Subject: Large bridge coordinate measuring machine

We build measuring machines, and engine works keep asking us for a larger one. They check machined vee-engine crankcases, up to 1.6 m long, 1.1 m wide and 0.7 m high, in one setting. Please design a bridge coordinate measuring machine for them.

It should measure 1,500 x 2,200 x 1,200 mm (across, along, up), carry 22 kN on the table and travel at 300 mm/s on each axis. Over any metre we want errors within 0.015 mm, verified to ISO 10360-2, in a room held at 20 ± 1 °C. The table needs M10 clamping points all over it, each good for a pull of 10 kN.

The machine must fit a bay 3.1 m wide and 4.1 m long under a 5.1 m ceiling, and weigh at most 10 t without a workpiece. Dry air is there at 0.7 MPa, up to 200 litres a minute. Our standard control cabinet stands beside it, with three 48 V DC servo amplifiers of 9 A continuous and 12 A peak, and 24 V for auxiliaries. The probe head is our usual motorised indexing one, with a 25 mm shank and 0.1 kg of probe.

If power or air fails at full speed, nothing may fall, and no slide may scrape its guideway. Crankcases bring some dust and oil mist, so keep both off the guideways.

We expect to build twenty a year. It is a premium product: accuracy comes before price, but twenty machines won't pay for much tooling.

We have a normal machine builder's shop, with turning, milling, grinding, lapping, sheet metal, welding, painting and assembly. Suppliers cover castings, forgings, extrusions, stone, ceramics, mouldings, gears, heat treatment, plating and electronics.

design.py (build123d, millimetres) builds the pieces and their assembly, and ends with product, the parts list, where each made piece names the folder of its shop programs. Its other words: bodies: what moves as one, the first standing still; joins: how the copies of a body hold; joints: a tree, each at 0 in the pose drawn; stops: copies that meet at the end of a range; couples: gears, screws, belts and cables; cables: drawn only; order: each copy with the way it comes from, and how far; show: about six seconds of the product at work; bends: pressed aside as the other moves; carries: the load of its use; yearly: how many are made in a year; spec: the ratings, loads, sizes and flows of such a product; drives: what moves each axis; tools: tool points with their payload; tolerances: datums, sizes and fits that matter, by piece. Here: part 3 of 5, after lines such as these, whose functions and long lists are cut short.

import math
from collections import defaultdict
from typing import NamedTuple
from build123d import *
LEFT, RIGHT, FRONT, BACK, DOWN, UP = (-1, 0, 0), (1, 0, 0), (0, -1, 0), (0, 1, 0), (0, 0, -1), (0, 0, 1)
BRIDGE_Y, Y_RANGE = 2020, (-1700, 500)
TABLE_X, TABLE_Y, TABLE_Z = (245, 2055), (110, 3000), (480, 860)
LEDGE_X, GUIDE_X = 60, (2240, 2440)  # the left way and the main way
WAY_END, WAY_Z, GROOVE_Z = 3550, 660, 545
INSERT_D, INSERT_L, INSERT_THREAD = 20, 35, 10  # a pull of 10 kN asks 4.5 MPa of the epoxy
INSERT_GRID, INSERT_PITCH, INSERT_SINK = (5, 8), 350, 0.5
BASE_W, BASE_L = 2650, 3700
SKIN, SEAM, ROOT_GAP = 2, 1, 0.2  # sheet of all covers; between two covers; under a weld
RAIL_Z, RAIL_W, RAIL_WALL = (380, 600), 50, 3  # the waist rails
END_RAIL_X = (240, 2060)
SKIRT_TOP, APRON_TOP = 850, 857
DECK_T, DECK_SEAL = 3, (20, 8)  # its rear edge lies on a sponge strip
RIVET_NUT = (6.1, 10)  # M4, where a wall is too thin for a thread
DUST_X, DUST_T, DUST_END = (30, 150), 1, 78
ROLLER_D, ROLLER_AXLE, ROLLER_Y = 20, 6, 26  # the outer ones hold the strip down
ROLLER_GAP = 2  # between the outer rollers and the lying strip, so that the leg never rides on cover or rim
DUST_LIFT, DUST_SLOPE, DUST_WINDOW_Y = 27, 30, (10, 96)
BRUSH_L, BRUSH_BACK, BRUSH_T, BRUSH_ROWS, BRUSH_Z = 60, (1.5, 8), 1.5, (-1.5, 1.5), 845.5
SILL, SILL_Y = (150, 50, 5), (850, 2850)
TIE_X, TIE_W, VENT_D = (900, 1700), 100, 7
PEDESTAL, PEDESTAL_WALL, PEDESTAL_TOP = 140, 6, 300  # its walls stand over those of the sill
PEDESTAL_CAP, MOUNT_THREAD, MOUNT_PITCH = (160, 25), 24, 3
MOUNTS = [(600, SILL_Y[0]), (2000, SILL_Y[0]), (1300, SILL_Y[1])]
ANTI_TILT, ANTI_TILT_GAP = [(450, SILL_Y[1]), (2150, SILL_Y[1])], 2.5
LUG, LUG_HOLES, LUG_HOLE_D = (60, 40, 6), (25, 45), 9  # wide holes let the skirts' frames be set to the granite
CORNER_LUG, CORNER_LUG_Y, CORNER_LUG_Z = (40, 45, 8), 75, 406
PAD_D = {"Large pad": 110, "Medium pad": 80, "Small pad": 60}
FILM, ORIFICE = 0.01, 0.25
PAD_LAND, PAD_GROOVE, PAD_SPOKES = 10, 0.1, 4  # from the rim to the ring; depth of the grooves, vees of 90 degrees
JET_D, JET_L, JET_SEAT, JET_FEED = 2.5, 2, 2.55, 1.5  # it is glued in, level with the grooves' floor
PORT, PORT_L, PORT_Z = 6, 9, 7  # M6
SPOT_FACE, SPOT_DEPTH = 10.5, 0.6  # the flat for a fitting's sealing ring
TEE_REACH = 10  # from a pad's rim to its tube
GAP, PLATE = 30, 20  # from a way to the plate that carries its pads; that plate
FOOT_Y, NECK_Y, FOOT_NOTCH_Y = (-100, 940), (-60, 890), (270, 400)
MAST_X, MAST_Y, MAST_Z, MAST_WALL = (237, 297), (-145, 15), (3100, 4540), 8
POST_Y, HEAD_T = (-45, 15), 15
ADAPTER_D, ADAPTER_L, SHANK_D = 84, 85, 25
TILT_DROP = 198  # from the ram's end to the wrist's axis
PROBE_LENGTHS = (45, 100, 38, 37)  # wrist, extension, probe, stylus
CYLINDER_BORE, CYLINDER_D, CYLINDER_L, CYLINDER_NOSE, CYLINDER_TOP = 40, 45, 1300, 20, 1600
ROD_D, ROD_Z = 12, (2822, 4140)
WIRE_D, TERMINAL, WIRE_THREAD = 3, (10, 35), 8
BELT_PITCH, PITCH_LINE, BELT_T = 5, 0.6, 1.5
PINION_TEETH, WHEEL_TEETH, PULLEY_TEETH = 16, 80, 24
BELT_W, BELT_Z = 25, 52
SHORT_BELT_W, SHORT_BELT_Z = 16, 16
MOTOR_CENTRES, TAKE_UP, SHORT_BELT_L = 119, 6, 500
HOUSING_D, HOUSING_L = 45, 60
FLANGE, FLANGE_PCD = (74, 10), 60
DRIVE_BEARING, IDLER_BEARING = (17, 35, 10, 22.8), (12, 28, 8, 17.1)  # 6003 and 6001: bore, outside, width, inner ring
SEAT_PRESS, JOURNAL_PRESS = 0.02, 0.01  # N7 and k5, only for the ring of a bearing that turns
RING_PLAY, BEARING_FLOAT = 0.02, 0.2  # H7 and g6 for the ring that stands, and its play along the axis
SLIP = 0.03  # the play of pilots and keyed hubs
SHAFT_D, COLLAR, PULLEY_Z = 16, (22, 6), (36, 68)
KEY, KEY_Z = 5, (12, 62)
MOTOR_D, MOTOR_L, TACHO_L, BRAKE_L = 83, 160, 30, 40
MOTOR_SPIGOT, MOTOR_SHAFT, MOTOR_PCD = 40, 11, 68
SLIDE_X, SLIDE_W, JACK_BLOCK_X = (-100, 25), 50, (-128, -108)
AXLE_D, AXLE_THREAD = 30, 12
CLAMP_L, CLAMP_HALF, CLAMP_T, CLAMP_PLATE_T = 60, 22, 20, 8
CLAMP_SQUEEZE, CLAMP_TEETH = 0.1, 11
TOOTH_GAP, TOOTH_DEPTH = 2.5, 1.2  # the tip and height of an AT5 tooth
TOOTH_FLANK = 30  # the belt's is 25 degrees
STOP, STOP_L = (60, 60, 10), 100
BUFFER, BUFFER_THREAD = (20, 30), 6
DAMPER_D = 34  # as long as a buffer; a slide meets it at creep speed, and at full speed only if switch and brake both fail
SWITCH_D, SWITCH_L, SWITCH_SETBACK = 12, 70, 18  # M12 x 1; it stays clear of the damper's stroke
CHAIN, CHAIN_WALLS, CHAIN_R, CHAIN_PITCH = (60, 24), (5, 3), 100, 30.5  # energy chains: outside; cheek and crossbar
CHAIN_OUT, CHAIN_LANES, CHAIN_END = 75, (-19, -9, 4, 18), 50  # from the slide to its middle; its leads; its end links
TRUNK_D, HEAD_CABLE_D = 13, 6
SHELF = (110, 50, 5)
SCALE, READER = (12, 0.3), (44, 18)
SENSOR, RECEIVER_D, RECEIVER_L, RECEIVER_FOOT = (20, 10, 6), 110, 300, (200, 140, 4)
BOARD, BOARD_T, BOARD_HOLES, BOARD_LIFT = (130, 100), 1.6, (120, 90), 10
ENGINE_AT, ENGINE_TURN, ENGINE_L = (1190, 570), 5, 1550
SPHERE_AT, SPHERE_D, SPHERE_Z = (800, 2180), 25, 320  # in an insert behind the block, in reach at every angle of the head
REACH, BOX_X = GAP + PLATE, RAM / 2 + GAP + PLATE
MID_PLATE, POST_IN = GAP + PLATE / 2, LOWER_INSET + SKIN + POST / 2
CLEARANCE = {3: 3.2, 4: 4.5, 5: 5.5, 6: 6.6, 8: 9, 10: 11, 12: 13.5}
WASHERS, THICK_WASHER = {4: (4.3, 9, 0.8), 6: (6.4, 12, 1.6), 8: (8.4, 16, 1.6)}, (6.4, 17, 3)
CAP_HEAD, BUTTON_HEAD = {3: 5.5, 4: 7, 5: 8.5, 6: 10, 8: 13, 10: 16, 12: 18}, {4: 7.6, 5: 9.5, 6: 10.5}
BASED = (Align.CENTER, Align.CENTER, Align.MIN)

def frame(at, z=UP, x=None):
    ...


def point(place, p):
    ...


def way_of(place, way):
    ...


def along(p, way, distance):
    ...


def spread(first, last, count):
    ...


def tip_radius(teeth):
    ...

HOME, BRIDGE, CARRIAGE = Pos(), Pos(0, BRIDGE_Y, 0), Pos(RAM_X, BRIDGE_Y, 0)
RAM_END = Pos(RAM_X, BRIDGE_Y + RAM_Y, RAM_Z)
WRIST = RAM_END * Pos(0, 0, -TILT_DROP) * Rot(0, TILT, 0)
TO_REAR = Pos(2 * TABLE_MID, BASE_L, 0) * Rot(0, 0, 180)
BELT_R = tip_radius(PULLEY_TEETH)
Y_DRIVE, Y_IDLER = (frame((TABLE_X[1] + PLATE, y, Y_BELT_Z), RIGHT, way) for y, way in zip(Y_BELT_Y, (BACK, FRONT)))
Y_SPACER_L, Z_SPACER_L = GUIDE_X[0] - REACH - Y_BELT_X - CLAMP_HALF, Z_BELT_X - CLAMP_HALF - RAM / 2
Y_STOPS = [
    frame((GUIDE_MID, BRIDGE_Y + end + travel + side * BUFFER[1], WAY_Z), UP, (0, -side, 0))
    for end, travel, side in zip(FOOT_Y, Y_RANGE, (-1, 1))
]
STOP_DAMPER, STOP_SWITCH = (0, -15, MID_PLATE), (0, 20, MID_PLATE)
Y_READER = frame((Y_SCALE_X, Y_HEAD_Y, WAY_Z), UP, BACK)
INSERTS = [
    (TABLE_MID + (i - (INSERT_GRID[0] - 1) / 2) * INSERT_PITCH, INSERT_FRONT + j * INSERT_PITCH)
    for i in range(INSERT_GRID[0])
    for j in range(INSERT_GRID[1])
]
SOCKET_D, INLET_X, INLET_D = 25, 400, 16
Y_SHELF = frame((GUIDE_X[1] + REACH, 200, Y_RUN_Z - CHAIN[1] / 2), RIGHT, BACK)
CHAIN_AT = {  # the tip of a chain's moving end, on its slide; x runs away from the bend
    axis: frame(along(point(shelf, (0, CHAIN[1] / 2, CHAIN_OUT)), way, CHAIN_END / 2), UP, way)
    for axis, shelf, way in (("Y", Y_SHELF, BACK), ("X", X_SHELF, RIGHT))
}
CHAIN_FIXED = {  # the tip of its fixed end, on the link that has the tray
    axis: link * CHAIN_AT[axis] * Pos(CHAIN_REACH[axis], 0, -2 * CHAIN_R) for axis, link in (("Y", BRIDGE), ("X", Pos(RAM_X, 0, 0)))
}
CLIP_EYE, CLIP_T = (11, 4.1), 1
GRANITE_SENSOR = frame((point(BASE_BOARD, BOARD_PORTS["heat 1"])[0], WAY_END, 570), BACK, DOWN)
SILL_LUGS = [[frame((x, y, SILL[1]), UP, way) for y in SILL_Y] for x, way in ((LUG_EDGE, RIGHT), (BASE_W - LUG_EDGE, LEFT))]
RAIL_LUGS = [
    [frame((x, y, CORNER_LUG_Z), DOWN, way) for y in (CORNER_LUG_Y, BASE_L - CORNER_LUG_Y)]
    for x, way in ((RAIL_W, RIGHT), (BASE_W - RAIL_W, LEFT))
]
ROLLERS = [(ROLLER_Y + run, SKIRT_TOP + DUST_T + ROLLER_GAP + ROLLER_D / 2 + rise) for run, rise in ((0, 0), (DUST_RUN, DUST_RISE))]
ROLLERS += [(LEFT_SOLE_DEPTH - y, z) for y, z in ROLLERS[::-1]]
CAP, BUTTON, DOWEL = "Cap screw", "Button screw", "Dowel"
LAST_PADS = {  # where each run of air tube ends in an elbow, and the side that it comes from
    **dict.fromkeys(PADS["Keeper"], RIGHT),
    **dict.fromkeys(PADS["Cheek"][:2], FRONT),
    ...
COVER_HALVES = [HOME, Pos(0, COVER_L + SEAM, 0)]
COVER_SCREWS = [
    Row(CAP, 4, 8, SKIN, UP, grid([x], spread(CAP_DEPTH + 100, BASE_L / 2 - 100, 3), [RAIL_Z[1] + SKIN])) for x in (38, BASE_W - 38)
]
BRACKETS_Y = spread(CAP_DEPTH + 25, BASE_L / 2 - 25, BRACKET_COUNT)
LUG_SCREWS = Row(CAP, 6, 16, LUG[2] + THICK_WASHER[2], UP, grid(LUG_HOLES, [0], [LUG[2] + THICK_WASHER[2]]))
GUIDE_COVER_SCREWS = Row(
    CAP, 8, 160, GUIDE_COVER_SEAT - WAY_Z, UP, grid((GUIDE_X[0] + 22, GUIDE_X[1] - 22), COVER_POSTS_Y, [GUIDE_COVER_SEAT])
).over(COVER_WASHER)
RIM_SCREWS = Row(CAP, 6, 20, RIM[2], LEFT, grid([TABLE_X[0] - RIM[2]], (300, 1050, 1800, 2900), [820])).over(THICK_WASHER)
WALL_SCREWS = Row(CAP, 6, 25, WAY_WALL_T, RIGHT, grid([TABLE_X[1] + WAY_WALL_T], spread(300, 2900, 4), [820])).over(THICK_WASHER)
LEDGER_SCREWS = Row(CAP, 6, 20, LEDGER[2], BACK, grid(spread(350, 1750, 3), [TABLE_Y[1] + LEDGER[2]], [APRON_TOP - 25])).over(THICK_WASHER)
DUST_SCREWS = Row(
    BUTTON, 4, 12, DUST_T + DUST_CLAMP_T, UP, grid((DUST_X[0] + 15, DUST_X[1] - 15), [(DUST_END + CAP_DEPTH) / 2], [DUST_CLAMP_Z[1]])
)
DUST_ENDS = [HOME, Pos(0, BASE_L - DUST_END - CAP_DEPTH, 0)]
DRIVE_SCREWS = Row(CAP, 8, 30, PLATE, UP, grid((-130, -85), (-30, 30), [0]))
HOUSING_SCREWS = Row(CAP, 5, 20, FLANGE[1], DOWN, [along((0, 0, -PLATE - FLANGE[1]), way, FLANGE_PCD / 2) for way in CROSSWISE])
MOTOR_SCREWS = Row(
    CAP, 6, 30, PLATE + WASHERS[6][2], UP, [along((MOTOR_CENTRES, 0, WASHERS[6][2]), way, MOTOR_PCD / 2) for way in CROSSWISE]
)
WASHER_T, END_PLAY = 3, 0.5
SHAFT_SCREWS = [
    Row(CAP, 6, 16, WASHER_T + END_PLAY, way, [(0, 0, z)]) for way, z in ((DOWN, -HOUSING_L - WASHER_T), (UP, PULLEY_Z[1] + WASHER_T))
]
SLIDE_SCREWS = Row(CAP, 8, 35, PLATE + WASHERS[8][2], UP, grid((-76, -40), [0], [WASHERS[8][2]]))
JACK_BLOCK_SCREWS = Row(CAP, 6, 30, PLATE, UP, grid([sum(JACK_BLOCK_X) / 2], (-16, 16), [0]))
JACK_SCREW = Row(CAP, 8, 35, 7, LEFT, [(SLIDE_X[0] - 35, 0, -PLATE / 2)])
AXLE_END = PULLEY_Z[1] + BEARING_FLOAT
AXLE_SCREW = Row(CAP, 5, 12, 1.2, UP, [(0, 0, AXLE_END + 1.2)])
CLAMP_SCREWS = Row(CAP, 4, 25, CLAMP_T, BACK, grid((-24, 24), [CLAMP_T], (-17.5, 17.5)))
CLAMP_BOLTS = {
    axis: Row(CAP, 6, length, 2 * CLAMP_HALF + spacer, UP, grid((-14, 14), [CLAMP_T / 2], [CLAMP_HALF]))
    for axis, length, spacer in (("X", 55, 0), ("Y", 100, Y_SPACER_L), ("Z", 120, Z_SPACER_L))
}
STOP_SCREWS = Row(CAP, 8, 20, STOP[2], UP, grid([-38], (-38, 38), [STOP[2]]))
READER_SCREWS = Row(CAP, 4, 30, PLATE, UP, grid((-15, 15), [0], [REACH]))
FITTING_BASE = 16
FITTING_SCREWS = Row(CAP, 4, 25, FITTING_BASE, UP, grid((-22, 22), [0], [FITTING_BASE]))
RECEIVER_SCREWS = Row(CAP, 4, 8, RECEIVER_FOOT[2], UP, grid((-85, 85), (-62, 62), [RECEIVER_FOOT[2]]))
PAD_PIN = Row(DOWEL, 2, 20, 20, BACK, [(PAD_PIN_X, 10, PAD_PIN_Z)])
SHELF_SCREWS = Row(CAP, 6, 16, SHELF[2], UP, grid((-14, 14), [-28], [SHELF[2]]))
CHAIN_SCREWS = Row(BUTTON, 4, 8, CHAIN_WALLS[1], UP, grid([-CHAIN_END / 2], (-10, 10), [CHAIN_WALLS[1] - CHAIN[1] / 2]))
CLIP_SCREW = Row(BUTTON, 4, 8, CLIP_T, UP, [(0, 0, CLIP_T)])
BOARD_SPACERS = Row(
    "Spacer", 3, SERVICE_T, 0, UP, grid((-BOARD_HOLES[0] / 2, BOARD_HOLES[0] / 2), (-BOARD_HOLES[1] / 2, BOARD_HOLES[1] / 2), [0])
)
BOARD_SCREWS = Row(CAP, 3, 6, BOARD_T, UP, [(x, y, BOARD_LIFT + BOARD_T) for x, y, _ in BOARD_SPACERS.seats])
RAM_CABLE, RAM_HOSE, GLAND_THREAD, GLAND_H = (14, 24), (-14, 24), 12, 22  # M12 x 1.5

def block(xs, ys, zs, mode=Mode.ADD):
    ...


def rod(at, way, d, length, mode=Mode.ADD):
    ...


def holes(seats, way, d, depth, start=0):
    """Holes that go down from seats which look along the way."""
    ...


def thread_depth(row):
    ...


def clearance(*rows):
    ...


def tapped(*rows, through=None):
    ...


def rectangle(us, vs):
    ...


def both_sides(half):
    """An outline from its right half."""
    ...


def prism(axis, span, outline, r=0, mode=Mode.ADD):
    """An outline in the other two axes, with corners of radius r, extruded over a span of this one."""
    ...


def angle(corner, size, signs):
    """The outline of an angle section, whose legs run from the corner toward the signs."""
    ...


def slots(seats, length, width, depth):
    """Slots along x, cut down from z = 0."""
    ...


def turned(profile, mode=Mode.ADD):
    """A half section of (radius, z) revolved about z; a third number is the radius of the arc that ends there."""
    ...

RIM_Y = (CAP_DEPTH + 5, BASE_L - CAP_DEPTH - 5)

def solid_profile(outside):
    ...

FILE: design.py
def seats_for(bearing, low, high, fit, play=0):
    """A bore with a seat for a bearing at each end; its shoulders touch the outer rings only."""
    r, w = (bearing[1] + fit) / 2, bearing[2] + play / 2
    return [
        (r + 0.5, low), (r, low + 0.5), (r, low + w), (r - 2, low + w), (r - 2, high - w), (r, high - w), (r, high - 0.5), (r + 0.5, high)
    ]


HOUSING_OUTSIDE = [
    (HOUSING_D / 2 - 1, -HOUSING_L), (HOUSING_D / 2, 1 - HOUSING_L), (HOUSING_D / 2, -PLATE - FLANGE[1]),
    (FLANGE[0] / 2, -PLATE - FLANGE[1]), (FLANGE[0] / 2, -PLATE), ((HOUSING_D - SLIP) / 2, -PLATE), ((HOUSING_D - SLIP) / 2, -1),
    (HOUSING_D / 2 - 1, 0),
]
HOUSING_INSIDE = seats_for(DRIVE_BEARING, -HOUSING_L, 0, RING_PLAY, BEARING_FLOAT)
JOURNAL, PULLEY_SEAT = (DRIVE_BEARING[0] + JOURNAL_PRESS) / 2, (SHAFT_D - SLIP) / 2
SHAFT_OUTSIDE = [
    (JOURNAL - 0.5, END_PLAY - HOUSING_L), (JOURNAL, END_PLAY + 0.5 - HOUSING_L), (JOURNAL, 0), (COLLAR[0] / 2, 0),
    (COLLAR[0] / 2, COLLAR[1]), (PULLEY_SEAT, COLLAR[1]), (PULLEY_SEAT, PULLEY_Z[1] - END_PLAY - 0.5),
    (PULLEY_SEAT - 0.5, PULLEY_Z[1] - END_PLAY),
]
WASHER_OUTSIDE = [(COLLAR[0] / 2, 0), (COLLAR[0] / 2, WASHER_T - 0.5), (COLLAR[0] / 2 - 0.5, WASHER_T)]
AXLE_SEAT, AXLE_SHOULDER = (IDLER_BEARING[0] - RING_PLAY) / 2, PULLEY_Z[0] - 3

AXLE_OUTSIDE = [
    (AXLE_THREAD / 2 - 1.2, -18), (AXLE_THREAD / 2, -16.8), (AXLE_THREAD / 2, -3), (AXLE_THREAD / 2 - 1.3, -3), (AXLE_THREAD / 2 - 1.3, 0),
    (AXLE_D / 2, 0), (AXLE_D / 2, AXLE_SHOULDER - 4), (AXLE_D / 2 - 4, AXLE_SHOULDER), (8, AXLE_SHOULDER), (8, PULLEY_Z[0]),
    (AXLE_SEAT, PULLEY_Z[0]), (AXLE_SEAT, AXLE_END - 0.5), (AXLE_SEAT - 0.5, AXLE_END),
]
IDLER_OUTSIDE = [
    (BELT_R + 3.5, PULLEY_Z[0]), (BELT_R + 3.5, PULLEY_Z[0] + 2), (BELT_R, PULLEY_Z[0] + 2), (BELT_R, PULLEY_Z[1] - 2),
    (BELT_R + 3.5, PULLEY_Z[1] - 2), (BELT_R + 3.5, PULLEY_Z[1]),
]
IDLER_INSIDE = seats_for(IDLER_BEARING, *PULLEY_Z, -SEAT_PRESS)
KEYWAY_FLOOR = SHAFT_D / 2 - 3  # DIN 6885, key 5 x 5


def key_body(height, mode):
    with BuildSketch(Plane.YZ.offset(KEYWAY_FLOOR)) as section, Locations((0, sum(KEY_Z) / 2)):
        SlotOverall(KEY_Z[1] - KEY_Z[0], KEY, rotation=90)
    extrude(section.sketch, height, mode=mode)


def make_bearing_housing():
    with BuildPart() as housing:
        turned(HOUSING_OUTSIDE + HOUSING_INSIDE[::-1])
        clearance(HOUSING_SCREWS)
    return housing.part


def make_drive_shaft():
    with BuildPart() as shaft:
        turned(solid_profile(SHAFT_OUTSIDE))
        key_body(KEY, Mode.SUBTRACT)
        tapped(*SHAFT_SCREWS)
    return shaft.part


def make_shaft_washer():
    with BuildPart() as washer:
        turned(solid_profile(WASHER_OUTSIDE))
        holes([(0, 0, WASHER_T)], UP, CLEARANCE[6], WASHER_T)
    return washer.part


SLEEVE = (DRIVE_BEARING[0] + 0.5, COLLAR[0], HOUSING_L - 2 * DRIVE_BEARING[2])  # bore, outside, length


def make_shaft_sleeve():
    """Stands between two inner rings, so that the end screw's pull bypasses the balls."""
    bore, outside, length = SLEEVE
    with BuildPart() as sleeve:
        turned(rectangle((bore / 2, outside / 2), (0, length)))
    return sleeve.part


def make_idler_slide():
    with BuildPart() as slide:
        prism("Z", (-PLATE, 0), rectangle(SLIDE_X, (-SLIDE_W / 2, SLIDE_W / 2)), 5)
        slots(SLIDE_SCREWS.seats, 2 * TAKE_UP, CLEARANCE[SLIDE_SCREWS.d], PLATE)
        holes([(0, 0, 0)], UP, AXLE_THREAD, PLATE)  # M12
    return slide.part


def make_idler_axle():
    with BuildPart() as axle:
        turned(solid_profile(AXLE_OUTSIDE))
        holes([(AXLE_D / 2, 0, 15)], RIGHT, 10.5, AXLE_D)  # for a tommy bar of 10
        tapped(AXLE_SCREW)
    return axle.part


def make_idler_pulley():
    with BuildPart() as pulley:
        turned(IDLER_OUTSIDE + IDLER_INSIDE[::-1])
    return pulley.part


def make_jack_block():
    """Its screw pushes the idler slide and so tensions the belt."""
    with BuildPart() as part:
        block(JACK_BLOCK_X, (-SLIDE_W / 2, SLIDE_W / 2), (-PLATE, 0))
        clearance(JACK_BLOCK_SCREWS)
        tapped(JACK_SCREW, through=PLATE)
    return part.part


CLAMP_X, CLAMP_Z, CLAMP_GROOVE = (-CLAMP_L / 2, CLAMP_L / 2), (-CLAMP_HALF, CLAMP_HALF), (-BELT_W / 2 - 0.5, BELT_W / 2 + 0.5)


def make_clamp_block():
    """The belt runs along x in its groove; y = 0 is the belt's toothed side."""
    with BuildPart() as clamp:
        block(CLAMP_X, (0, CLAMP_T), CLAMP_Z)
        block(CLAMP_X, (0, BELT_T - CLAMP_SQUEEZE), CLAMP_GROOVE, Mode.SUBTRACT)
        clearance(CLAMP_SCREWS, CLAMP_BOLTS["X"])
    return clamp.part


def make_clamp_plate():
    """Its gaps take the teeth of an AT5 belt."""
    with BuildPart() as plate:
        prism("Y", (-CLAMP_PLATE_T, 0), rectangle(CLAMP_X, CLAMP_Z), 2)
        with BuildSketch(Plane.XZ), GridLocations(BELT_PITCH, 0, CLAMP_TEETH, 1):
            SlotCenterToCenter(BELT_W, TOOTH_GAP + 2 * TOOTH_DEPTH * math.tan(math.radians(TOOTH_FLANK)), rotation=90)
        extrude(amount=TOOTH_DEPTH, taper=TOOTH_FLANK, mode=Mode.SUBTRACT)
        tapped(CLAMP_SCREWS, through=CLAMP_PLATE_T)
    return plate.part


def clamp_spacer(axis, length):
    with BuildPart() as spacer:
        block(CLAMP_X, (0, CLAMP_T), (-CLAMP_HALF - length, -CLAMP_HALF))
        clearance(CLAMP_BOLTS[axis])
    return spacer.part


def make_y_spacer():
    return clamp_spacer("Y", Y_SPACER_L)


def make_z_spacer():
    return clamp_spacer("Z", Z_SPACER_L)


def make_stop_bracket():
    with BuildPart() as bracket:
        prism("Y", (-STOP_L / 2, STOP_L / 2), angle((0, 0), STOP, (-1, 1)))
        clearance(STOP_SCREWS)
        holes([STOP_DAMPER], RIGHT, BUFFER_THREAD, STOP[2])
        holes([STOP_SWITCH], RIGHT, SWITCH_D, STOP[2])
    return bracket.part


def make_chain_shelf():
    """Carries the moving end of an energy chain."""
    w, h, t = SHELF
    with BuildPart() as shelf:
        prism("X", (-CHAIN_END / 2, CHAIN_END / 2), angle((0, 0), (h, w, t), (-1, 1)))
        clearance(SHELF_SCREWS)
        tapped(CHAIN_SCREWS.on(Y_SHELF.inverse() * CHAIN_AT["Y"]), through=t)
    return shelf.part


def make_interface_board():
    with BuildPart() as board:
        prism("Z", (0, BOARD_T), rectangle((-BOARD[0] / 2, BOARD[0] / 2), (-BOARD[1] / 2, BOARD[1] / 2)))
        holes([(x, y, BOARD_T) for x, y, _ in BOARD_SCREWS.seats], UP, CLEARANCE[3], BOARD_T)
    return board.part


# Bought pieces

GRANITE_ROWS = [
    RIM_SCREWS, WALL_SCREWS, LEDGER_SCREWS, DRIVE_SCREWS.on(Y_DRIVE), SLIDE_SCREWS.on(Y_IDLER), JACK_BLOCK_SCREWS.on(Y_IDLER),
    GUIDE_COVER_SCREWS, *(STOP_SCREWS.on(stop) for stop in Y_STOPS),
]
MOUNT_D, MOUNT_H, MOUNT_STUD = 200, 60, 150
ANTI_TILT_L, HEXAGON = 200, (36, 15)  # across the flats and high, for M24
NUTS = {
    "Pad nut": (16, 24, 8), "Levelling nut": (24, 36, 21.5), "Switch nut": (12, 18, 6), "Rod nut": (8, 13, 9.2), "Lock nut": (4, 7, 5),
    "Socket nut": (SOCKET_D, 32, 5),
}
MOTOR_BACK = -PLATE - MOTOR_L - TACHO_L
BRAKE_BACK = MOTOR_BACK - BRAKE_L
PINION_SET = (MOTOR_SHAFT / 2 - 1, 0, 31)


def hexagon(across, span):
    with BuildSketch(Plane.XY.offset(span[0])) as section:
        RegularPolygon(across / 2, 6, major_radius=False)
    return section.sketch, span[1] - span[0]


def make_granite():
    """The table, with a ledge on the left and the guide on the right, lapped in one piece."""
    low, top = TABLE_Z
    with BuildPart() as granite:
        prism(
            "Y",
            (TABLE_Y[0], WAY_END),
            [
                (LEDGE_X, low), (GUIDE_X[1], low), (GUIDE_X[1], WAY_Z), (GUIDE_X[0], WAY_Z), (GUIDE_X[0], GROOVE_Z), (TABLE_X[1], GROOVE_Z),
                (TABLE_X[1], WAY_Z), (LEDGE_X, WAY_Z),
            ],
        )
        block(TABLE_X, TABLE_Y, (WAY_Z, top))
        holes([(x, y, top) for x, y in INSERTS], UP, INSERT_D + 0.1, INSERT_L + INSERT_SINK)
        for row in GRANITE_ROWS:
            tapped(row, through=thread_depth(row))
    return granite.part


def make_screw(kind, d, length):
    with BuildPart() as screw:
        if kind == DOWEL:
            turned(solid_profile([(0.4 * d, 0), (d / 2, 0.1 * d), (d / 2, length - 0.1 * d), (0.4 * d, length)]))
        else:
            r, high = (CAP_HEAD[d] / 2, d) if kind == CAP else (BUTTON_HEAD[d] / 2, 0.55 * d)
            head = [(r, 0), (r, 0.9 * d), (r - 0.08 * d, high)] if kind == CAP else [(r, 0), (r, 0.08 * d), (0.42 * d, high, 1.1 * d)]
            turned(solid_profile([(0.4 * d, -length), (d / 2, 0.1 * d - length), (d / 2, 0), *head])[:-1] + [(0, high)])
            extrude(*hexagon((0.8 if kind == CAP else 0.6) * d, (0.4 * high, high)), mode=Mode.SUBTRACT)
    return screw.part


def make_set_screw(d, length):
    with BuildPart() as screw:
        turned(solid_profile([(0.4 * d, -length), (d / 2, 0.1 * d - length), (d / 2, 0)]))
        extrude(*hexagon(d / 2, (-d / 2, 0)), mode=Mode.SUBTRACT)
    return screw.part


def make_nut(name):
    d, across, high = NUTS[name]
    with BuildPart() as nut:
        extrude(*hexagon(across, (0, high)))
        holes([(0, 0, high)], UP, d, high)
    return nut.part


def make_ring(bore, outside, high):
    with BuildPart() as ring:
        turned(rectangle((bore / 2, outside / 2), (0, high)))
    return ring.part


def make_spacer():
    with BuildPart() as spacer:
        extrude(*hexagon(5.5, (0, BOARD_LIFT)))
        rod((0, 0, 0), DOWN, 3, BOARD_SPACERS.length)
        holes([(0, 0, BOARD_LIFT)], UP, 3, 7)
    return spacer.part


def make_mount():
    with BuildPart() as mount:
        extrude(*hexagon(HEXAGON[0], (-MOUNT_H - HEXAGON[1], -MOUNT_H)))
        rod((0, 0, -MOUNT_H - HEXAGON[1]), DOWN, MOUNT_THREAD, MOUNT_STUD)
        turned(
            solid_profile(
                [(MOUNT_D / 4, -MOUNT_H), (MOUNT_D / 2, 20 - MOUNT_H), (MOUNT_D / 2, -10), (MOUNT_D / 2 - 6, -10), (MOUNT_D / 2 - 6, 0)]
            )
        )
    return mount.part


def make_anti_tilt_bolt():
    with BuildPart() as bolt:
        extrude(*hexagon(HEXAGON[0], (0, HEXAGON[1])))
        rod((0, 0, 0), DOWN, MOUNT_THREAD, ANTI_TILT_L)
    return bolt.part


def make_tee(elbow):
    """Screws into a pad's port along -x. The air tube comes from +y and runs on, or ends here in an elbow."""
    reach = TEE_REACH + SPOT_DEPTH
    with BuildPart() as tee:
        block((2, reach + 5), (-6, 6), (-5, 5))
        rod((0, 0, 0), RIGHT, SPOT_FACE - 0.5, 2)  # the collar that holds its sealing ring
        rod((0, 0, 0), LEFT, PORT, 5)
        holes([(reach, 6, 0)], BACK, 4.4, 9 if elbow else 12)
        holes([(-5, 0, 0)], LEFT, 3, reach + 5)
    return tee.part


def make_air_jet():
    with BuildPart() as jet:
        turned(rectangle((ORIFICE / 2, JET_D / 2), (PAD_GROOVE, PAD_GROOVE + JET_L)))
    return jet.part


def make_rivet_nut():
    d, length = RIVET_NUT
    with BuildPart() as nut:  # its flush head and the bulge behind the wall are left off
        turned(rectangle((2, d / 2), (-length, 0)))
    return nut.part


def make_motor():
    """From the rear: brake, tachometer, motor and spigot."""
    r = MOTOR_D / 2
    with BuildPart() as motor:
        turned(
            solid_profile(
                [
                    (r - 3, BRAKE_BACK), (r, BRAKE_BACK + 3), (r, MOTOR_BACK), (30, MOTOR_BACK), (30, -PLATE - MOTOR_L),
                    (r, -PLATE - MOTOR_L), (r, -PLATE), (MOTOR_SPIGOT / 2, -PLATE), (MOTOR_SPIGOT / 2, 3 - PLATE),
                ]
            )
        )
        holes([(0, 0, 3 - PLATE)], UP, MOTOR_SHAFT + 0.1, MOTOR_L)
        holes([(0, 0, -PLATE - 24)], UP, 51, 112)
        tapped(MOTOR_SCREWS.on(Pos(-MOTOR_CENTRES, 0, 0)), through=thread_depth(MOTOR_SCREWS))
    return motor.part


def make_rotor():
    r = MOTOR_SHAFT / 2
    with BuildPart() as rotor:
        turned(
            solid_profile(
                [(r, 5 - PLATE - MOTOR_L), (r, -PLATE - 135), (25, -PLATE - 135), (25, -PLATE - 25), (r, -PLATE - 25), (r, 34), (r - 1, 35)]
            )
        )
        block((PINION_SET[0], r), (-r, r), (22, 35), Mode.SUBTRACT)
    return rotor.part


def grooves(teeth, span):
    r = tip_radius(teeth)
    with BuildSketch(Plane.XY.offset(span[0])) as section, PolarLocations(r, teeth):
        Polygon((-1.3, -0.8), (0.5, -1.5), (0.5, 1.5), (-1.3, 0.8), align=None)
    extrude(section.sketch, span[1] - span[0], dir=UP, mode=Mode.SUBTRACT)


def keyed_bore(span):
    rod((0, 0, span[0]), UP, SHAFT_D, span[1] - span[0], Mode.SUBTRACT)
    block((0, KEYWAY_FLOOR + KEY + 0.3), (-KEY / 2, KEY / 2), span, Mode.SUBTRACT)


def make_pinion():
    r, low, high = tip_radius(PINION_TEETH), COLLAR[1] + 1, COLLAR[1] + SHORT_BELT_W + 3
    with BuildPart() as pinion:
        turned(
            solid_profile(
                [
                    (r + 3, COLLAR[1]), (r + 3, low), (r, low), (r, high), (r + 3, high), (r + 3, high + 1), (r + 1, high + 1),
                    (r + 1, PULLEY_Z[0]),
                ]
            )
        )
        grooves(PINION_TEETH, (low, high))
        holes([(0, 0, PULLEY_Z[0])], UP, MOTOR_SHAFT, PULLEY_Z[0])
        rod((0, 0, PINION_SET[2]), RIGHT, 4, 2 * r, Mode.SUBTRACT)
    return pinion.part


def make_wheel():
    r, low, high = tip_radius(WHEEL_TEETH), COLLAR[1] + 1, COLLAR[1] + SHORT_BELT_W + 3
    with BuildPart() as wheel:
        turned(
            solid_profile(
                [
                    (16, COLLAR[1]), (16, low + 5), (r - 8, low + 5), (r - 8, low), (r, low), (r, high), (r - 8, high), (r - 8, high - 5),
                    (16, high - 5), (16, PULLEY_Z[0]),
                ]
            )
        )
        grooves(WHEEL_TEETH, (low, high))
        keyed_bore((COLLAR[1], PULLEY_Z[0]))
    return wheel.part


def make_drive_pulley():
    with BuildPart() as pulley:
        turned(solid_profile(IDLER_OUTSIDE))
        grooves(PULLEY_TEETH, (PULLEY_Z[0] + 2, PULLEY_Z[1] - 2))
        keyed_bore(PULLEY_Z)
    return pulley.part


def make_key():
    with BuildPart() as key:
        key_body(KEY, Mode.ADD)
    return key.part


def make_belt(r1, r2, centres, width, z):
    """A closed belt round a wheel at the origin and one along x."""
    slope = math.asin((r1 - r2) / abs(centres))
    way = math.copysign(1, centres)
    with BuildPart() as belt:  # its teeth are left off
        for grow, mode in ((BELT_T, Mode.ADD), (0, Mode.SUBTRACT)):
            (a, b), (c, d) = (
                [(x + way * (r + grow) * math.sin(slope), side * (r + grow) * math.cos(slope)) for side in (1, -1)]
                for x, r in ((0, r1), (centres, r2))
            )
            with BuildSketch(Plane.XY.offset(z - width / 2)) as section:
                with BuildLine():
                    ThreePointArc(a, (-way * (r1 + grow), 0), b)
                    Line(b, d)
                    ThreePointArc(d, (centres + way * (r2 + grow), 0), c)
                    Line(c, a)
                make_face()
            extrude(section.sketch, width, dir=UP, mode=mode)
    return belt.part


def make_reducer_belt():
    return make_belt(tip_radius(WHEEL_TEETH), tip_radius(PINION_TEETH), MOTOR_CENTRES, SHORT_BELT_W, SHORT_BELT_Z)


def make_long_belt(ends):
    return make_belt(BELT_R, BELT_R, -abs(ends[0] - ends[1]), BELT_W, BELT_Z)


def make_chain(links):
    """An end bracket of an energy chain with its first links. The bracket is open above, and holds the leads by ties."""
    (w, h), (cheek, crossbar) = CHAIN, CHAIN_WALLS
    run, inside = (-links * CHAIN_PITCH, 0), (cheek - w / 2, w / 2 - cheek)
    with BuildPart() as chain:  # the links are drawn as one body
        block(run, (-w / 2, w / 2), (-h / 2, h / 2))
        block(run, inside, (crossbar - h / 2, h / 2 - crossbar), Mode.SUBTRACT)
        block((-CHAIN_END, 0), inside, (0, h), Mode.SUBTRACT)
        for k in range(2, links):
            block((-(k + 0.6) * CHAIN_PITCH, -k * CHAIN_PITCH), inside, (-h, h), Mode.SUBTRACT)
        clearance(CHAIN_SCREWS)
    return chain.part


def make_cable_clip():
    (x, z), half = CLIP_EYE, 5
    with BuildPart() as clip:
        block((-half, x), (-half, half), (0, CLIP_T))
        rod((x, -half, z + 0.1), BACK, 2 * z, 2 * half)
        rod((x, -half, z + 0.1), BACK, 2 * (z - CLIP_T), 2 * half, Mode.SUBTRACT)
        clearance(CLIP_SCREW)
    return clip.part


def make_cable_gland():
    r = HEAD_CABLE_D / 2 + 0.1
    with BuildPart() as gland:
        turned([(r, -8), (GLAND_THREAD / 2, -8), (GLAND_THREAD / 2, 7), (8.3, 7), (8.3, GLAND_H - 6), (6, GLAND_H), (r, GLAND_H)])
        extrude(*hexagon(15, (0, 3.5)))
        holes([(0, 0, GLAND_H)], UP, 2 * r, GLAND_H)
    return gland.part


def make_damper():
    length = BUFFER[1]
    with BuildPart() as damper:
        turned(solid_profile([(3, -10), (3, 0), (11, 0), (DAMPER_D / 2, 10), (DAMPER_D / 2, length - 10), (11, length)]))
    return damper.part


def make_buffer():
    d, length = BUFFER
    with BuildPart() as buffer:
        turned(solid_profile([(3, -10), (3, 0), (d / 2, 0), (d / 2, length - 3), (d / 2 - 2, length)]))
    return buffer.part


def make_limit_switch():
    with BuildPart() as switch:
        rod((0, 0, 0), DOWN, SWITCH_D, SWITCH_L)
    return switch.part


def make_scale(travel):
    length = travel[1] - travel[0] + 80
    with BuildPart() as scale:
        Box(length, *SCALE, align=BASED)
    return scale.part


def make_read_head():
    with BuildPart() as head:
        block((-READER[0] / 2, READER[0] / 2), (-READER[1] / 2, READER[1] / 2), (SCALE[1] + 0.8, GAP))
        tapped(READER_SCREWS, through=thread_depth(READER_SCREWS))
    return head.part


def make_fitting(kind):
    """Air fittings, with their ports at the ends of the base."""
    with BuildPart() as fitting:
        prism("Z", (0, FITTING_BASE), rectangle((-30, 30), (-20, 20)), 3)
        if kind == "Air set":
            block((-16, 16), (-20, 20), (FITTING_BASE, 60))
            rod((0, 20, 38), BACK, 30, 45)
            rod((0, -20, 38), FRONT, 32, 95)
        elif kind == "Air valve":
            block((-15, 15), (-15, 15), (FITTING_BASE, 55))
        elif kind != "Manifold":
            rod((0, 0, FITTING_BASE), UP, 28, 37)
        clearance(FITTING_SCREWS)
    return fitting.part


def make_bulkhead(d):
    """A socket or coupling, with its flange on z = 0."""
    with BuildPart() as socket:
        turned(
            [
                (0, -28), (d / 2, -28), (d / 2, 0), (d / 2 + 4, 0), (d / 2 + 4, 3), (d / 2 - 1, 3), (d / 2 - 1, 18), (d / 2 - 3, 18),
                (d / 2 - 3, 4), (0, 4),
            ]
        )
    return socket.part


def make_air_receiver():
    """It lies along x on its foot, with a port at each end."""
    (length, width, t), r, half = RECEIVER_FOOT, RECEIVER_D / 2, RECEIVER_L / 2
    shell = lambda wall: solid_profile([(12, wall - half), (r - wall, 30 - half), (r - wall, half - 30), (12, half - wall)])
    with BuildPart() as tank:
        turned(shell(0))
        turned(shell(2), Mode.SUBTRACT)
    with BuildPart() as receiver:
        prism("Z", (0, t), rectangle((-length / 2, length / 2), (-width / 2, width / 2)), 5)
        block((-length / 2, length / 2), (-8, 8), (t, t + 1))
        with Locations(frame((0, 0, t + r), RIGHT)):
            add(tank.part)
        clearance(RECEIVER_SCREWS)
    return receiver.part


def make_temperature_sensor():
    with BuildPart() as sensor:
        Box(*SENSOR, align=BASED)
    return sensor.part


def make_dust_strip():
    """Its ends are clamped to the base. Its hump travels with the leg, and its length stays the same."""
    r, z = (ROLLER_D + DUST_T) / 2, SKIRT_TOP + DUST_T / 2
    cut, early = r * math.tan(math.radians(DUST_SLOPE / 2)), ROLLER_GAP / math.tan(math.radians(DUST_SLOPE))
    corners = [(cut - early, 0), (-cut, DUST_LIFT), (cut, DUST_LIFT), (early - cut, 0)]
    hump = [(BRIDGE_Y + y + shift, z + lift) for (y, _), (shift, lift) in zip(ROLLERS, corners)]
    with BuildPart() as dust:
        with BuildLine(Plane.YZ.offset(sum(DUST_X) / 2)) as run:
            FilletPolyline((DUST_END, z), *hump, (BASE_L - DUST_END, z), radius=r)
        with BuildSketch(Plane.XZ.offset(-DUST_END)) as section, Locations((sum(DUST_X) / 2, z)):
            Rectangle(DUST_X[1] - DUST_X[0], DUST_T)
        sweep(section.sketch, run.line)
        clearance(DUST_SCREWS.on(*DUST_ENDS))
    return dust.part


def make_dust_roller():
    half = (DUST_X[1] - DUST_X[0]) / 2 + 2
    with BuildPart() as roller:  # its ball bearings are left off
        turned(rectangle(((ROLLER_AXLE + SLIP) / 2, ROLLER_D / 2), (-half, half)))
    return roller.part


def make_slot_brush():
    """Two rows of bristles on a woven back, which lies on x = 0."""
    back, beside_foot = (-BRUSH_BACK[1] / 2, BRUSH_BACK[1] / 2), (BRIDGE_Y + NECK_Y[0] - GAP, BRIDGE_Y + NECK_Y[1] + GAP)
    with BuildPart() as brush:
        block((0, BRUSH_BACK[0]), RIM_Y, back)
        for z in BRUSH_ROWS:
            block((BRUSH_BACK[0], BRUSH_L), RIM_Y, (z - BRUSH_T / 2, z + BRUSH_T / 2))
        block((GAP - 6, BRUSH_L), beside_foot, back, Mode.SUBTRACT)  # bristles that the foot bends aside are drawn short
    return brush.part


def make_deck_seal():
    with BuildPart() as seal:
        block((TABLE_X[0], TABLE_X[1] - SEAM), (BASE_L - 80 - DECK_SEAL[0], BASE_L - 80), (SKIRT_TOP, APRON_TOP))
    return seal.part


def make_cylinder():
    low, top, r, gland = CYLINDER_TOP - CYLINDER_L, CYLINDER_TOP, CYLINDER_BORE / 2 + 0.05, ROD_D / 2 + 0.05
    with BuildPart() as barrel:
        turned(
            [
                (0, low), (CYLINDER_D / 2, low), (CYLINDER_D / 2, top), (CYLINDER_NOSE / 2, top), (CYLINDER_NOSE / 2, top + PLATE),
                (gland, top + PLATE), (gland, top - 20), (r, top - 20), (r, low + 5), (0, low + 5),
            ]
        )
        holes([(0, 0, low)], DOWN, VENT_D, 5)  # the idle side's breather
    return barrel.part


WIRE_TOP, WIRE_STUD = MAST_Z[1] + HEAD_T + 14, 12


def make_piston_rod():
    low, top = ROD_Z
    with BuildPart() as piston:
        turned(solid_profile([(CYLINDER_BORE / 2, low), (CYLINDER_BORE / 2, low + 20), (ROD_D / 2, low + 20), (ROD_D / 2, top)]))
        holes([(0, 0, top)], UP, WIRE_THREAD, WIRE_STUD + 3)
    return piston.part


def make_balance_wire():
    """A swaged stud screws into the piston rod; the other, with a hexagon, is nutted to the tower head."""
    (d, length), low, top, stud = TERMINAL, ROD_Z[1], MAST_Z[1], WIRE_THREAD / 2
    with BuildPart() as wire:
        turned(
            solid_profile(
                [
                    (stud, low - WIRE_STUD), (stud, low), (d / 2, low), (d / 2, low + length), (WIRE_D / 2, low + length),
                    (WIRE_D / 2, top - length), (d / 2, top - length), (d / 2, top), (stud, top), (stud, WIRE_TOP),
                ]
            )
        )
        extrude(*hexagon(13, (top - 6, top)))
    return wire.part


SWIVEL_R, SWIVEL_TOP, WRIST_R, WRIST_HALF = 36, 34, 30, 13


def make_head_body():
    low, r = SWIVEL_TOP + 0.5 - TILT_DROP, (SHANK_D - SLIP) / 2
    with BuildPart() as body:
        turned(
            [
                (0, low + 15), (12.05, low + 15), (12.05, low), (38, low), (40, low + 22), (48, low + 30), (48, low + 38), (30, low + 42),
                (22, low + 50), (22, -ADAPTER_L - 8), (28, -ADAPTER_L - 6), (28, -ADAPTER_L), (r, -ADAPTER_L), (r, 40 - ADAPTER_L),
                (0, 40 - ADAPTER_L),
            ]
        )
    return body.part


def make_head_swivel():
    with BuildPart() as swivel:
        turned(
            [(0, -SWIVEL_R), (SWIVEL_R, 0, SWIVEL_R), (SWIVEL_R, SWIVEL_TOP), (12, SWIVEL_TOP), (12, SWIVEL_TOP + 15), (0, SWIVEL_TOP + 15)]
        )
        block((-SWIVEL_R - 1, SWIVEL_R + 1), (-WRIST_HALF - 0.2, WRIST_HALF + 0.2), (-SWIVEL_R - 1, WRIST_R + 1), Mode.SUBTRACT)
        rod((0, -24, 0), BACK, 16.1, 48, Mode.SUBTRACT)
    return swivel.part


def make_head_wrist():
    with BuildPart() as wrist:
        rod((0, -WRIST_HALF, 0), BACK, 2 * WRIST_R, 2 * WRIST_HALF)
        rod((0, -23, 0), BACK, 16, 46)
        rod((0, 0, 0), DOWN, 22, PROBE_LENGTHS[0])
        holes([(0, 0, -PROBE_LENGTHS[0])], DOWN, 8, 7)  # M8 probe thread
    return wrist.part


def make_extension():
    length = PROBE_LENGTHS[1]
    with BuildPart() as extension:
        turned([(0, 7 - length), (4, 7 - length), (4, -length), (7, -length), (10, 20 - length), (10, 0), (4, 0), (4, 5), (0, 5)])
    return extension.part


def make_probe():
    length = PROBE_LENGTHS[2]
    with BuildPart() as probe:
        turned([(0, 5 - length), (1, 5 - length), (1, -length), (3, -length), (6.5, 6 - length), (6.5, 0), (4, 0), (4, 5), (0, 5)])
    return probe.part


RUBY_R = 3


def make_stylus():
    with BuildPart() as stylus:
        turned(solid_profile([(1, RUBY_R - PROBE_LENGTHS[3]), (1, -8), (2, -6), (2, 0), (1, 0), (1, 3)]))
    return stylus.part


def make_ruby():
    with BuildPart() as ruby:
        Sphere(RUBY_R)
        holes([(0, 0, RUBY_R)], UP, 2.04, RUBY_R)
    return ruby.part


def make_reference_sphere():
    """Qualifies the stylus before a job."""
    with BuildPart() as post:
        turned(
            solid_profile(
                [
                    (INSERT_THREAD / 2, -15), (INSERT_THREAD / 2, 0), (25, 0), (25, 12), (15, 22), (15, SPHERE_Z - 90),
                    (4, SPHERE_Z - 35), (4, SPHERE_Z),
                ]
            )
        )
        with Locations((0, 0, SPHERE_Z)):
            Sphere(SPHERE_D / 2)
    return post.part


def make_jog_box():
    with BuildPart() as box:
        prism("X", (-55, 55), [(-100, 0), (100, 0), (100, 58), (60, 58), (-100, 32)], 6)
        rod((0, -30, 36), UP, 12, 40)  # joystick
        rod((0, 80, 58), UP, 30, 14)  # emergency stop
        rod((0, -100, 18), FRONT, 22, 45)  # plug
    return box.part


def make_engine_block():
    """The part that is being measured: a V16 crankcase, hollow and open below."""
    y0, y1, bank = 0, ENGINE_L, math.sqrt(0.5)
    bores = spread(y0 + 190, y1 - 110, 8)
    with BuildPart() as engine:
        prism(
            "Y", (y0 + 70, y1), both_sides([(430, 0), (430, 50), (330, 70), (320, 200), (500, 370), (310, 560), (200, 560), (110, 450)]), 12
        )
        prism(
            "Y",
            (y0, y0 + 70),
            both_sides([(460, 0), (460, 150), (380, 200), (300, 380), (330, 440), (250, 540), (150, 540), (90, 470)]),
            20,
        )
        prism("Y", (y0 + 110, y1 - 40), both_sides([(290, 0), (280, 210), (350, 300), (220, 450), (60, 400)]), mode=Mode.SUBTRACT)
        for side in (-1, 1):
            holes([(side * 400, y, 470) for y in bores], (side * bank, 0, bank), 135, 260)
            holes([(side * 255, y, 560) for y in spread(y0 + 110, y1 - 30, 17)], UP, 34, 60)
            for y in spread(y0 + 100, y1 - 20, 9):
                prism(
                    "Y",
                    (y - 11, y + 11),
                    [(side * 315, 90), (side * 360, 90), (side * 365, 200), (side * 495, 345), (side * 470, 365), (side * 315, 220)],
                )
        for d, seats in (
            (230, [(0, 40)]),
            (125, [(-370, 85), (-210, 115), (210, 190), (370, 90)]),
            (105, [(-150, 420), (0, 390), (170, 420)]),
            (60, [(0, 265)]),
        ):
            holes([(x, y0, z) for x, z in seats], FRONT, d, 60)
    return engine.part


# Where every copy stands, on which body, and in what order it goes in

PLACES, BODIES, JOINS = defaultdict(list), defaultdict(list), []
LINKS = {"frame": HOME, "bridge": BRIDGE, "carriage": CARRIAGE, "ram": RAM_END, "swivel": RAM_END * Pos(0, 0, -TILT_DROP), "wrist": WRIST}


def last(piece):
    return f"{piece}-{len(PLACES[piece])}"


def put(piece, link, *places, way=UP, travel=300, body=None, **joined):
    """One step. Places are on the link; a join names the copies that all of these are joined to, or one list for each."""
    names = []
    for k, place in enumerate(places or [HOME]):
        PLACES[piece].append(LINKS[link] * place)
        names.append(last(piece))
        for kind, others in joined.items():
            JOINS.extend([names[-1], other, kind] for other in (others[k] if isinstance(others[0], list) else others))
    BODIES[body or link] += names
    return {"put": names, "from": [round(v, 4) for v in way_of(LINKS[link], way)], "travel": travel}


def together(*steps):
    return {**steps[0], "put": [name for step in steps for name in step["put"]]}


def wound(step):
    """An endless belt is slipped over its pulleys before it is tensioned; the dust strip is drawn through its rollers."""
    return {"put": step["put"], "in_place": "threaded"}


def group(name, steps, way=UP, travel=400, path=None):
    return [{"group": name, "steps": steps}, {"put": ["@" + name], **({"path": path} if path else {"from": list(way), "travel": travel})}]


def size_name(row):
    return f"{row.kind} {'' if row.kind == DOWEL else 'M'}{row.d}x{row.length}"


def fasten(link, *rows, body=None, room=15, **joined):
    lift = lambda row: Pos(0, 0, -row.length * (row.kind == DOWEL))
    return [
        put(
            size_name(row), link, *(frame(seat, row.way) * lift(row) for seat in row.seats), way=row.way, travel=row.length + room,
            body=body, **joined,
        )
        for row in rows
    ]


def under_heads(row, depth):
    return [frame(along(seat, row.way, -depth), row.way) for seat in row.seats]


def fasten_on_washers(link, row):
    return [put(f"Washer M{row.d}", link, *under_heads(row, WASHERS[row.d][2]), way=row.way, travel=20), *fasten(link, row)]


def fasten_on_thick_washers(row):
    return [put("Thick washer", "frame", *under_heads(row, THICK_WASHER[2]), way=row.way, travel=20), *fasten("frame", row)]


def fasten_lugs(*lugs):
    return fasten_on_thick_washers(LUG_SCREWS.on(*lugs))


def rivet_nuts(link, row, *walls):
    """The row's screws are shared evenly among the walls."""
    held = [[wall] for wall in walls for _ in range(len(row.seats) // len(walls))]
    return put("Rivet nut", link, *under_heads(row, row.grip), way=row.way, travel=20, crimp=held)


def lock_nuts(link, row):
    away = tuple(-v for v in row.way)
    return put("Lock nut", link, *(frame(along(seat, away, row.grip), away) for seat in row.seats), way=away, travel=15)

def bearings(link, pads):
    """Each air pad is pinned to its screw on the bench. The screw goes in from the pad's side, and is set once the way is there."""
    steps = []
    for pad in pads:
        place, inward = frame(along(pad.at, pad.normal, FILM), pad.normal, pad.inlet), tuple(-v for v in pad.normal)
        port_at = point(place, (PAD_D[pad.size] / 2 - SPOT_DEPTH, 0, PORT_Z))
        fitting, up = ("Air elbow", Vector(pad.inlet).cross(Vector(LAST_PADS[pad]))) if pad in LAST_PADS else ("Air tee", pad.normal)
        unit = [
            put(pad.size, link, place, way=inward, travel=40),
            put("Air jet", link, place, way=inward, travel=10, glue=[last(pad.size)]),
            put(fitting, link, frame(port_at, up, pad.inlet), way=pad.inlet, travel=12),
            put("Pad screw", link, place, way=pad.normal, travel=20),
            *fasten(link, PAD_PIN.on(place), press=[last(pad.size)]),
        ]
        steps += [
            *group(f"pad {len(PLACES['Pad screw'])}", unit, inward, 40),
            put("Pad nut", link, frame(along(pad.at, pad.normal, REACH), pad.normal), way=pad.normal, travel=20),
        ]
    return steps


def ball_bearing(name, link, place, way, inner_body, outer_body, seat=None, journal=None):
    """Only the ring that turns is pressed: the inner on a journal, or the outer in a seat."""
    pressed = lambda other: {"press": [other]} if other else {}
    inner = put(name + " inner", link, place, way=way, travel=80, body=inner_body, **pressed(journal))
    return together(inner, put(name + " outer", link, place, body=outer_body, **pressed(seat)))


def drive(axis, link, at, way, motor="Motor"):
    """Plate, bearings, shaft, reducer and motor are built aside and screwed on as one."""
    out, back, shaft, rotor, pinion = way_of(at, UP), way_of(at, DOWN), axis + " shaft", axis + " rotor", at * Pos(MOTOR_CENTRES, 0, 0)
    steps = [
        put("Drive plate", link, at, way=out), put("Bearing housing", link, at, way=back, travel=40), *fasten(link, HOUSING_SCREWS.on(at))
    ]
    bearing = lambda z: ball_bearing("Drive bearing", link, at * Pos(0, 0, z), back, shaft, link, journal=last("Drive shaft"))
    spindle = [
        put("Drive shaft", link, at, way=out, body=shaft),
        bearing(-DRIVE_BEARING[2]),
        put("Shaft sleeve", link, at * Pos(0, 0, DRIVE_BEARING[2] - HOUSING_L), way=back, travel=60, body=shaft),
    ]
    steps += [
        *group(axis + " spindle", spindle, out, 80),
        bearing(-HOUSING_L),
        put("Shaft washer", link, at * Pos(0, 0, -HOUSING_L) * Rot(180, 0, 0), way=back, travel=20, body=shaft),
        put("Key", link, at, way=way_of(at, RIGHT), travel=20, body=shaft),
        put("Wheel", link, at, way=out, travel=80, body=shaft),
        put("Drive pulley", link, at, way=out, travel=50, body=shaft),
        put("Shaft washer", link, at * Pos(0, 0, PULLEY_Z[1]), way=out, travel=20, body=shaft),
        *fasten(link, *(row.on(at) for row in SHAFT_SCREWS), body=shaft),
        together(put(motor, link, pinion, way=back, travel=80), put(motor + " rotor", link, pinion, body=rotor)),
        *fasten_on_washers(link, MOTOR_SCREWS.on(at)),
        put("Pinion", link, pinion, way=out, travel=50, body=rotor),
        put("Set screw M4x8", link, pinion * frame(along(PINION_SET, RIGHT, 8), RIGHT), way=way_of(at, RIGHT), travel=15, body=rotor),
        wound(put("Reducer belt", link, at)),
    ]
    return [*group(axis + " drive", steps, way), *fasten(link, DRIVE_SCREWS.on(at))]


def idler(axis, link, at, way):
    out, back, wheel = way_of(at, UP), way_of(at, DOWN), axis + " idler"
    pulley = [
        put("Idler pulley", link, at, way=out, body=wheel),
        ball_bearing("Idler bearing", link, at * Pos(0, 0, PULLEY_Z[0]), back, link, wheel, last("Idler pulley")),
        ball_bearing("Idler bearing", link, at * Pos(0, 0, PULLEY_Z[1] - IDLER_BEARING[2]), out, link, wheel, last("Idler pulley")),
    ]
    steps = [
        put("Idler slide", link, at, way=out),
        put("Idler axle", link, at, way=out, travel=30),
        *group(axis + " return pulley", pulley, out, 50),
        put("Axle washer", link, at * Pos(0, 0, AXLE_END), way=out, travel=20),
        *fasten(link, AXLE_SCREW.on(at)),
    ]
    jack = [put("Jack block", link, at, way=out), *fasten(link, JACK_SCREW.on(at))]
    return [
        *group(axis + " tensioner", steps, way),
        *fasten_on_washers(link, SLIDE_SCREWS.on(at)),
        *group(axis + " jack", jack, way),
        *fasten(link, JACK_BLOCK_SCREWS.on(at)),
    ]


def clamp(axis, link, at):
    """The open half of a belt clamp."""
    jaw = [axis + " spacer"] * (axis != "X") + ["Clamp block"]
    return [*(put(piece, link, at, way=way_of(at, BACK), travel=200) for piece in jaw), *fasten(link, CLAMP_BOLTS[axis].on(at))]


def close_clamp(link, at):
    """With the belt on its pulleys, the plate goes past the belt's edge into its loop, and along to the block."""
    path = [[round(v, 2) for v in way_of(at, move)] for move in ((0, -5, 0), (-100, 0, 0), (0, 0, 38), (0, 200, 0))]
    return [{"put": put("Clamp plate", link, at)["put"], "path": path}, *fasten(link, CLAMP_SCREWS.on(at))]


def sensor(link, at, piece):
    return put("Temperature sensor", link, at, way=way_of(at, UP), travel=20, glue=[piece])


def limit_switch(link, at, way, nut):
    back = tuple(-v for v in way)
    return [
        put("Limit switch", link, frame(at, way), way=back, travel=80),
        put("Switch nut", link, frame(along(at, back, nut), back, UP), way=back, travel=45),
    ]


def stop(link, at):
    ahead, tip = way_of(at, RIGHT), BUFFER[1] - SWITCH_SETBACK
    steps = [
        put("Stop bracket", link, at),
        put("Damper", link, frame(point(at, STOP_DAMPER), ahead), way=ahead, travel=20),
        *limit_switch(link, point(at, along(STOP_SWITCH, RIGHT, tip)), ahead, tip + STOP[2]),
    ]
    return [*group(f"end stop {len(PLACES['Stop bracket'])}", steps), *fasten(link, STOP_SCREWS.on(at))]


def read_head(link, at):
    return [put("Read head", link, at, way=way_of(at, DOWN), travel=40), *fasten(link, READER_SCREWS.on(at))]


def screwed(piece, link, at, row):
    return [put(piece, link, at, way=way_of(at, UP), travel=60), *fasten(link, row.on(at))]


def chain(axis, link, way):
    """An energy chain is laid in its tray, and its fixed end is screwed down."""
    anchor = CHAIN_SCREWS.on(CHAIN_FIXED[axis])
    return [
        rivet_nuts(link, anchor, axis + " tray-1"),
        {"put": put(axis + " chain", link, CHAIN_FIXED[axis])["put"], "path": [[0, 0, 60], [200 * v for v in way]]},
        *fasten(link, anchor),
    ]


def board(link, at):
    out = way_of(at, UP)
    return [
        put("Board spacer", link, *(at * Pos(*seat) for seat in BOARD_SPACERS.seats), way=out, travel=20),
        put("Interface board", link, at * Pos(0, 0, BOARD_LIFT), way=out, travel=40),
        *fasten(link, BOARD_SCREWS.on(at)),
    ]


def stand():
    feet, sill_of = MOUNTS + ANTI_TILT, lambda y: f"Sill-{SILL_Y.index(y) + 1}"
    return [
        put("Sill", "frame", *(Pos(0, y, 0) for y in SILL_Y)),
        put("Tie", "frame", *(Pos(x, 0, 0) for x in TIE_X), weld=["Sill-1", "Sill-2"]),
        put("Pedestal", "frame", *(Pos(x, y, SILL[1]) for x, y in feet), weld=[[sill_of(y)] for _, y in feet]),
        put("Pedestal cap", "frame", *(Pos(x, y, PEDESTAL_TOP) for x, y in feet), weld=[[f"Pedestal-{k + 1}"] for k in range(len(feet))]),
    ]


ABOUT_MIDDLE = Pos(BASE_W, BASE_L, 0) * Rot(0, 0, 180)


def side_frame(right):
    """A waist rail with its posts is a flat weldment. It comes on after the granite has been slung on to its mounts and levelled."""
    f, rail, way, inward = "frame", f"Side rail-{right + 1}", (LEFT, RIGHT)[right], (RIGHT, LEFT)[right]
    post = lambda y: Pos((POST_IN, BASE_W - POST_IN)[right], y, 0) * Rot(0, 0, (-90, 90)[right])
    steps = [
        put("Side rail", f, (HOME, ABOUT_MIDDLE)[right]),
        put("Sill post", f, *map(post, SILL_Y), way=DOWN, weld=[rail]),
        put("Joint post", f, post(BASE_L / 2), way=DOWN, weld=[rail]),
        put("Lug", f, *SILL_LUGS[right], way=inward, weld=[[f"Sill post-{2 * right + k}"] for k in (1, 2)]),
        put("Lug", f, *RAIL_LUGS[right], way=inward, weld=[rail]),
    ]
    if right:
        brackets = [half * Pos(0, y, 0) for half in COVER_HALVES for y in BRACKETS_Y]
        steps += [put("Y tray", f, way=inward, weld=[rail]), put("Cover bracket", f, *brackets, weld=[rail]), *chain("Y", f, inward)]
    steps.append(rivet_nuts(f, COVER_SCREWS[right].on(*COVER_HALVES), rail))
    return [*group(("left", "right")[right] + " frame", steps, way), *fasten_lugs(*SILL_LUGS[right])]


def end_frame(rear):
    """Rails, apron and corner caps of one end are a weldment. It is set to the granite and screwed to the side frames."""
    f, end, way = "frame", ("Front", "Rear")[rear], (FRONT, BACK)[rear]
    middle, short, long = (f"{kind} rail-{rear + 1}" for kind in ("End", "Short corner", "Long corner"))
    flip_x, flip_y = Pos(BASE_W, 0, sum(RAIL_Z)) * Rot(0, 180, 0), Pos(0, BASE_L, sum(RAIL_Z)) * Rot(180, 0, 0)
    inside = lambda x, y, z: Pos(x, BASE_L - y if rear else y, z) * Rot(0, 0, 180 * rear)
    lugs = [RAIL_W + sum(LUG_HOLES) / 2, BASE_W - RAIL_W - sum(LUG_HOLES) / 2]
    steps = [
        put("End rail", f, (HOME, TO_REAR)[rear]),
        put("Short corner rail", f, (HOME, flip_y)[rear], weld=[middle]),
        put("Long corner rail", f, (flip_x, ABOUT_MIDDLE)[rear], weld=[middle]),
        put("Joint post", f, *(inside(x, POST_IN, 0) for x in END_RAIL_X), way=DOWN, weld=[[middle, short], [middle, long]]),
        put("Corner lug", f, *(inside(x, RAIL_W, CORNER_LUG_Z) for x in lugs), way=DOWN, weld=[[short], [long]]),
        put(end + " apron", f, (HOME, TO_REAR)[rear], weld=[middle]),
        put(end + " left cap", f, weld=[short]),
        put(end + " right cap", f, weld=[long]),
        rivet_nuts(f, DUST_SCREWS.on(DUST_ENDS[rear]), end + " left cap-1"),
    ]
    return [*group(end.lower() + " frame", steps, way), *fasten_lugs(*(lugs[rear] for lugs in RAIL_LUGS))]


def scale_middle(head, travel):
    return head * Pos(sum(travel) / 2, 0, 0)


def table():
    supports = []
    for k, (x, y) in enumerate(MOUNTS + ANTI_TILT):
        piece, drop = ("Mount", 0) if (x, y) in MOUNTS else ("Anti-tilt bolt", ANTI_TILT_GAP + HEXAGON[1])
        steps = [
            put(piece, "frame", Pos(x, y, TABLE_Z[0] - drop)),
            put("Levelling nut", "frame", Pos(x, y, PEDESTAL_TOP + PEDESTAL_CAP[1]), way=DOWN, travel=120),
        ]
        supports += group(f"support {k + 1}", steps)
    return [
        *supports,
        put("Granite", "frame", travel=600, rests=[f"Mount-{k + 1}" for k in range(len(MOUNTS))]),
        put("Table insert", "frame", *(Pos(x, y, TABLE_Z[1] - INSERT_SINK) for x, y in INSERTS), travel=40, glue=["Granite-1"]),
        put("Y scale", "frame", BRIDGE * scale_middle(Y_READER, Y_RANGE), glue=["Granite-1"]),
        *drive("Y", "frame", Y_DRIVE, UP),
        *idler("Y", "frame", Y_IDLER, UP),
        *stop("frame", Y_STOPS[0]),
        *stop("frame", Y_STOPS[1]),
        put("Way wall", "frame"),
        *fasten_on_thick_washers(WALL_SCREWS),
        sensor("frame", GRANITE_SENSOR, "Granite-1"),
        *side_frame(False),
        *side_frame(True),
        *end_frame(False),
        *end_frame(True),
    ]
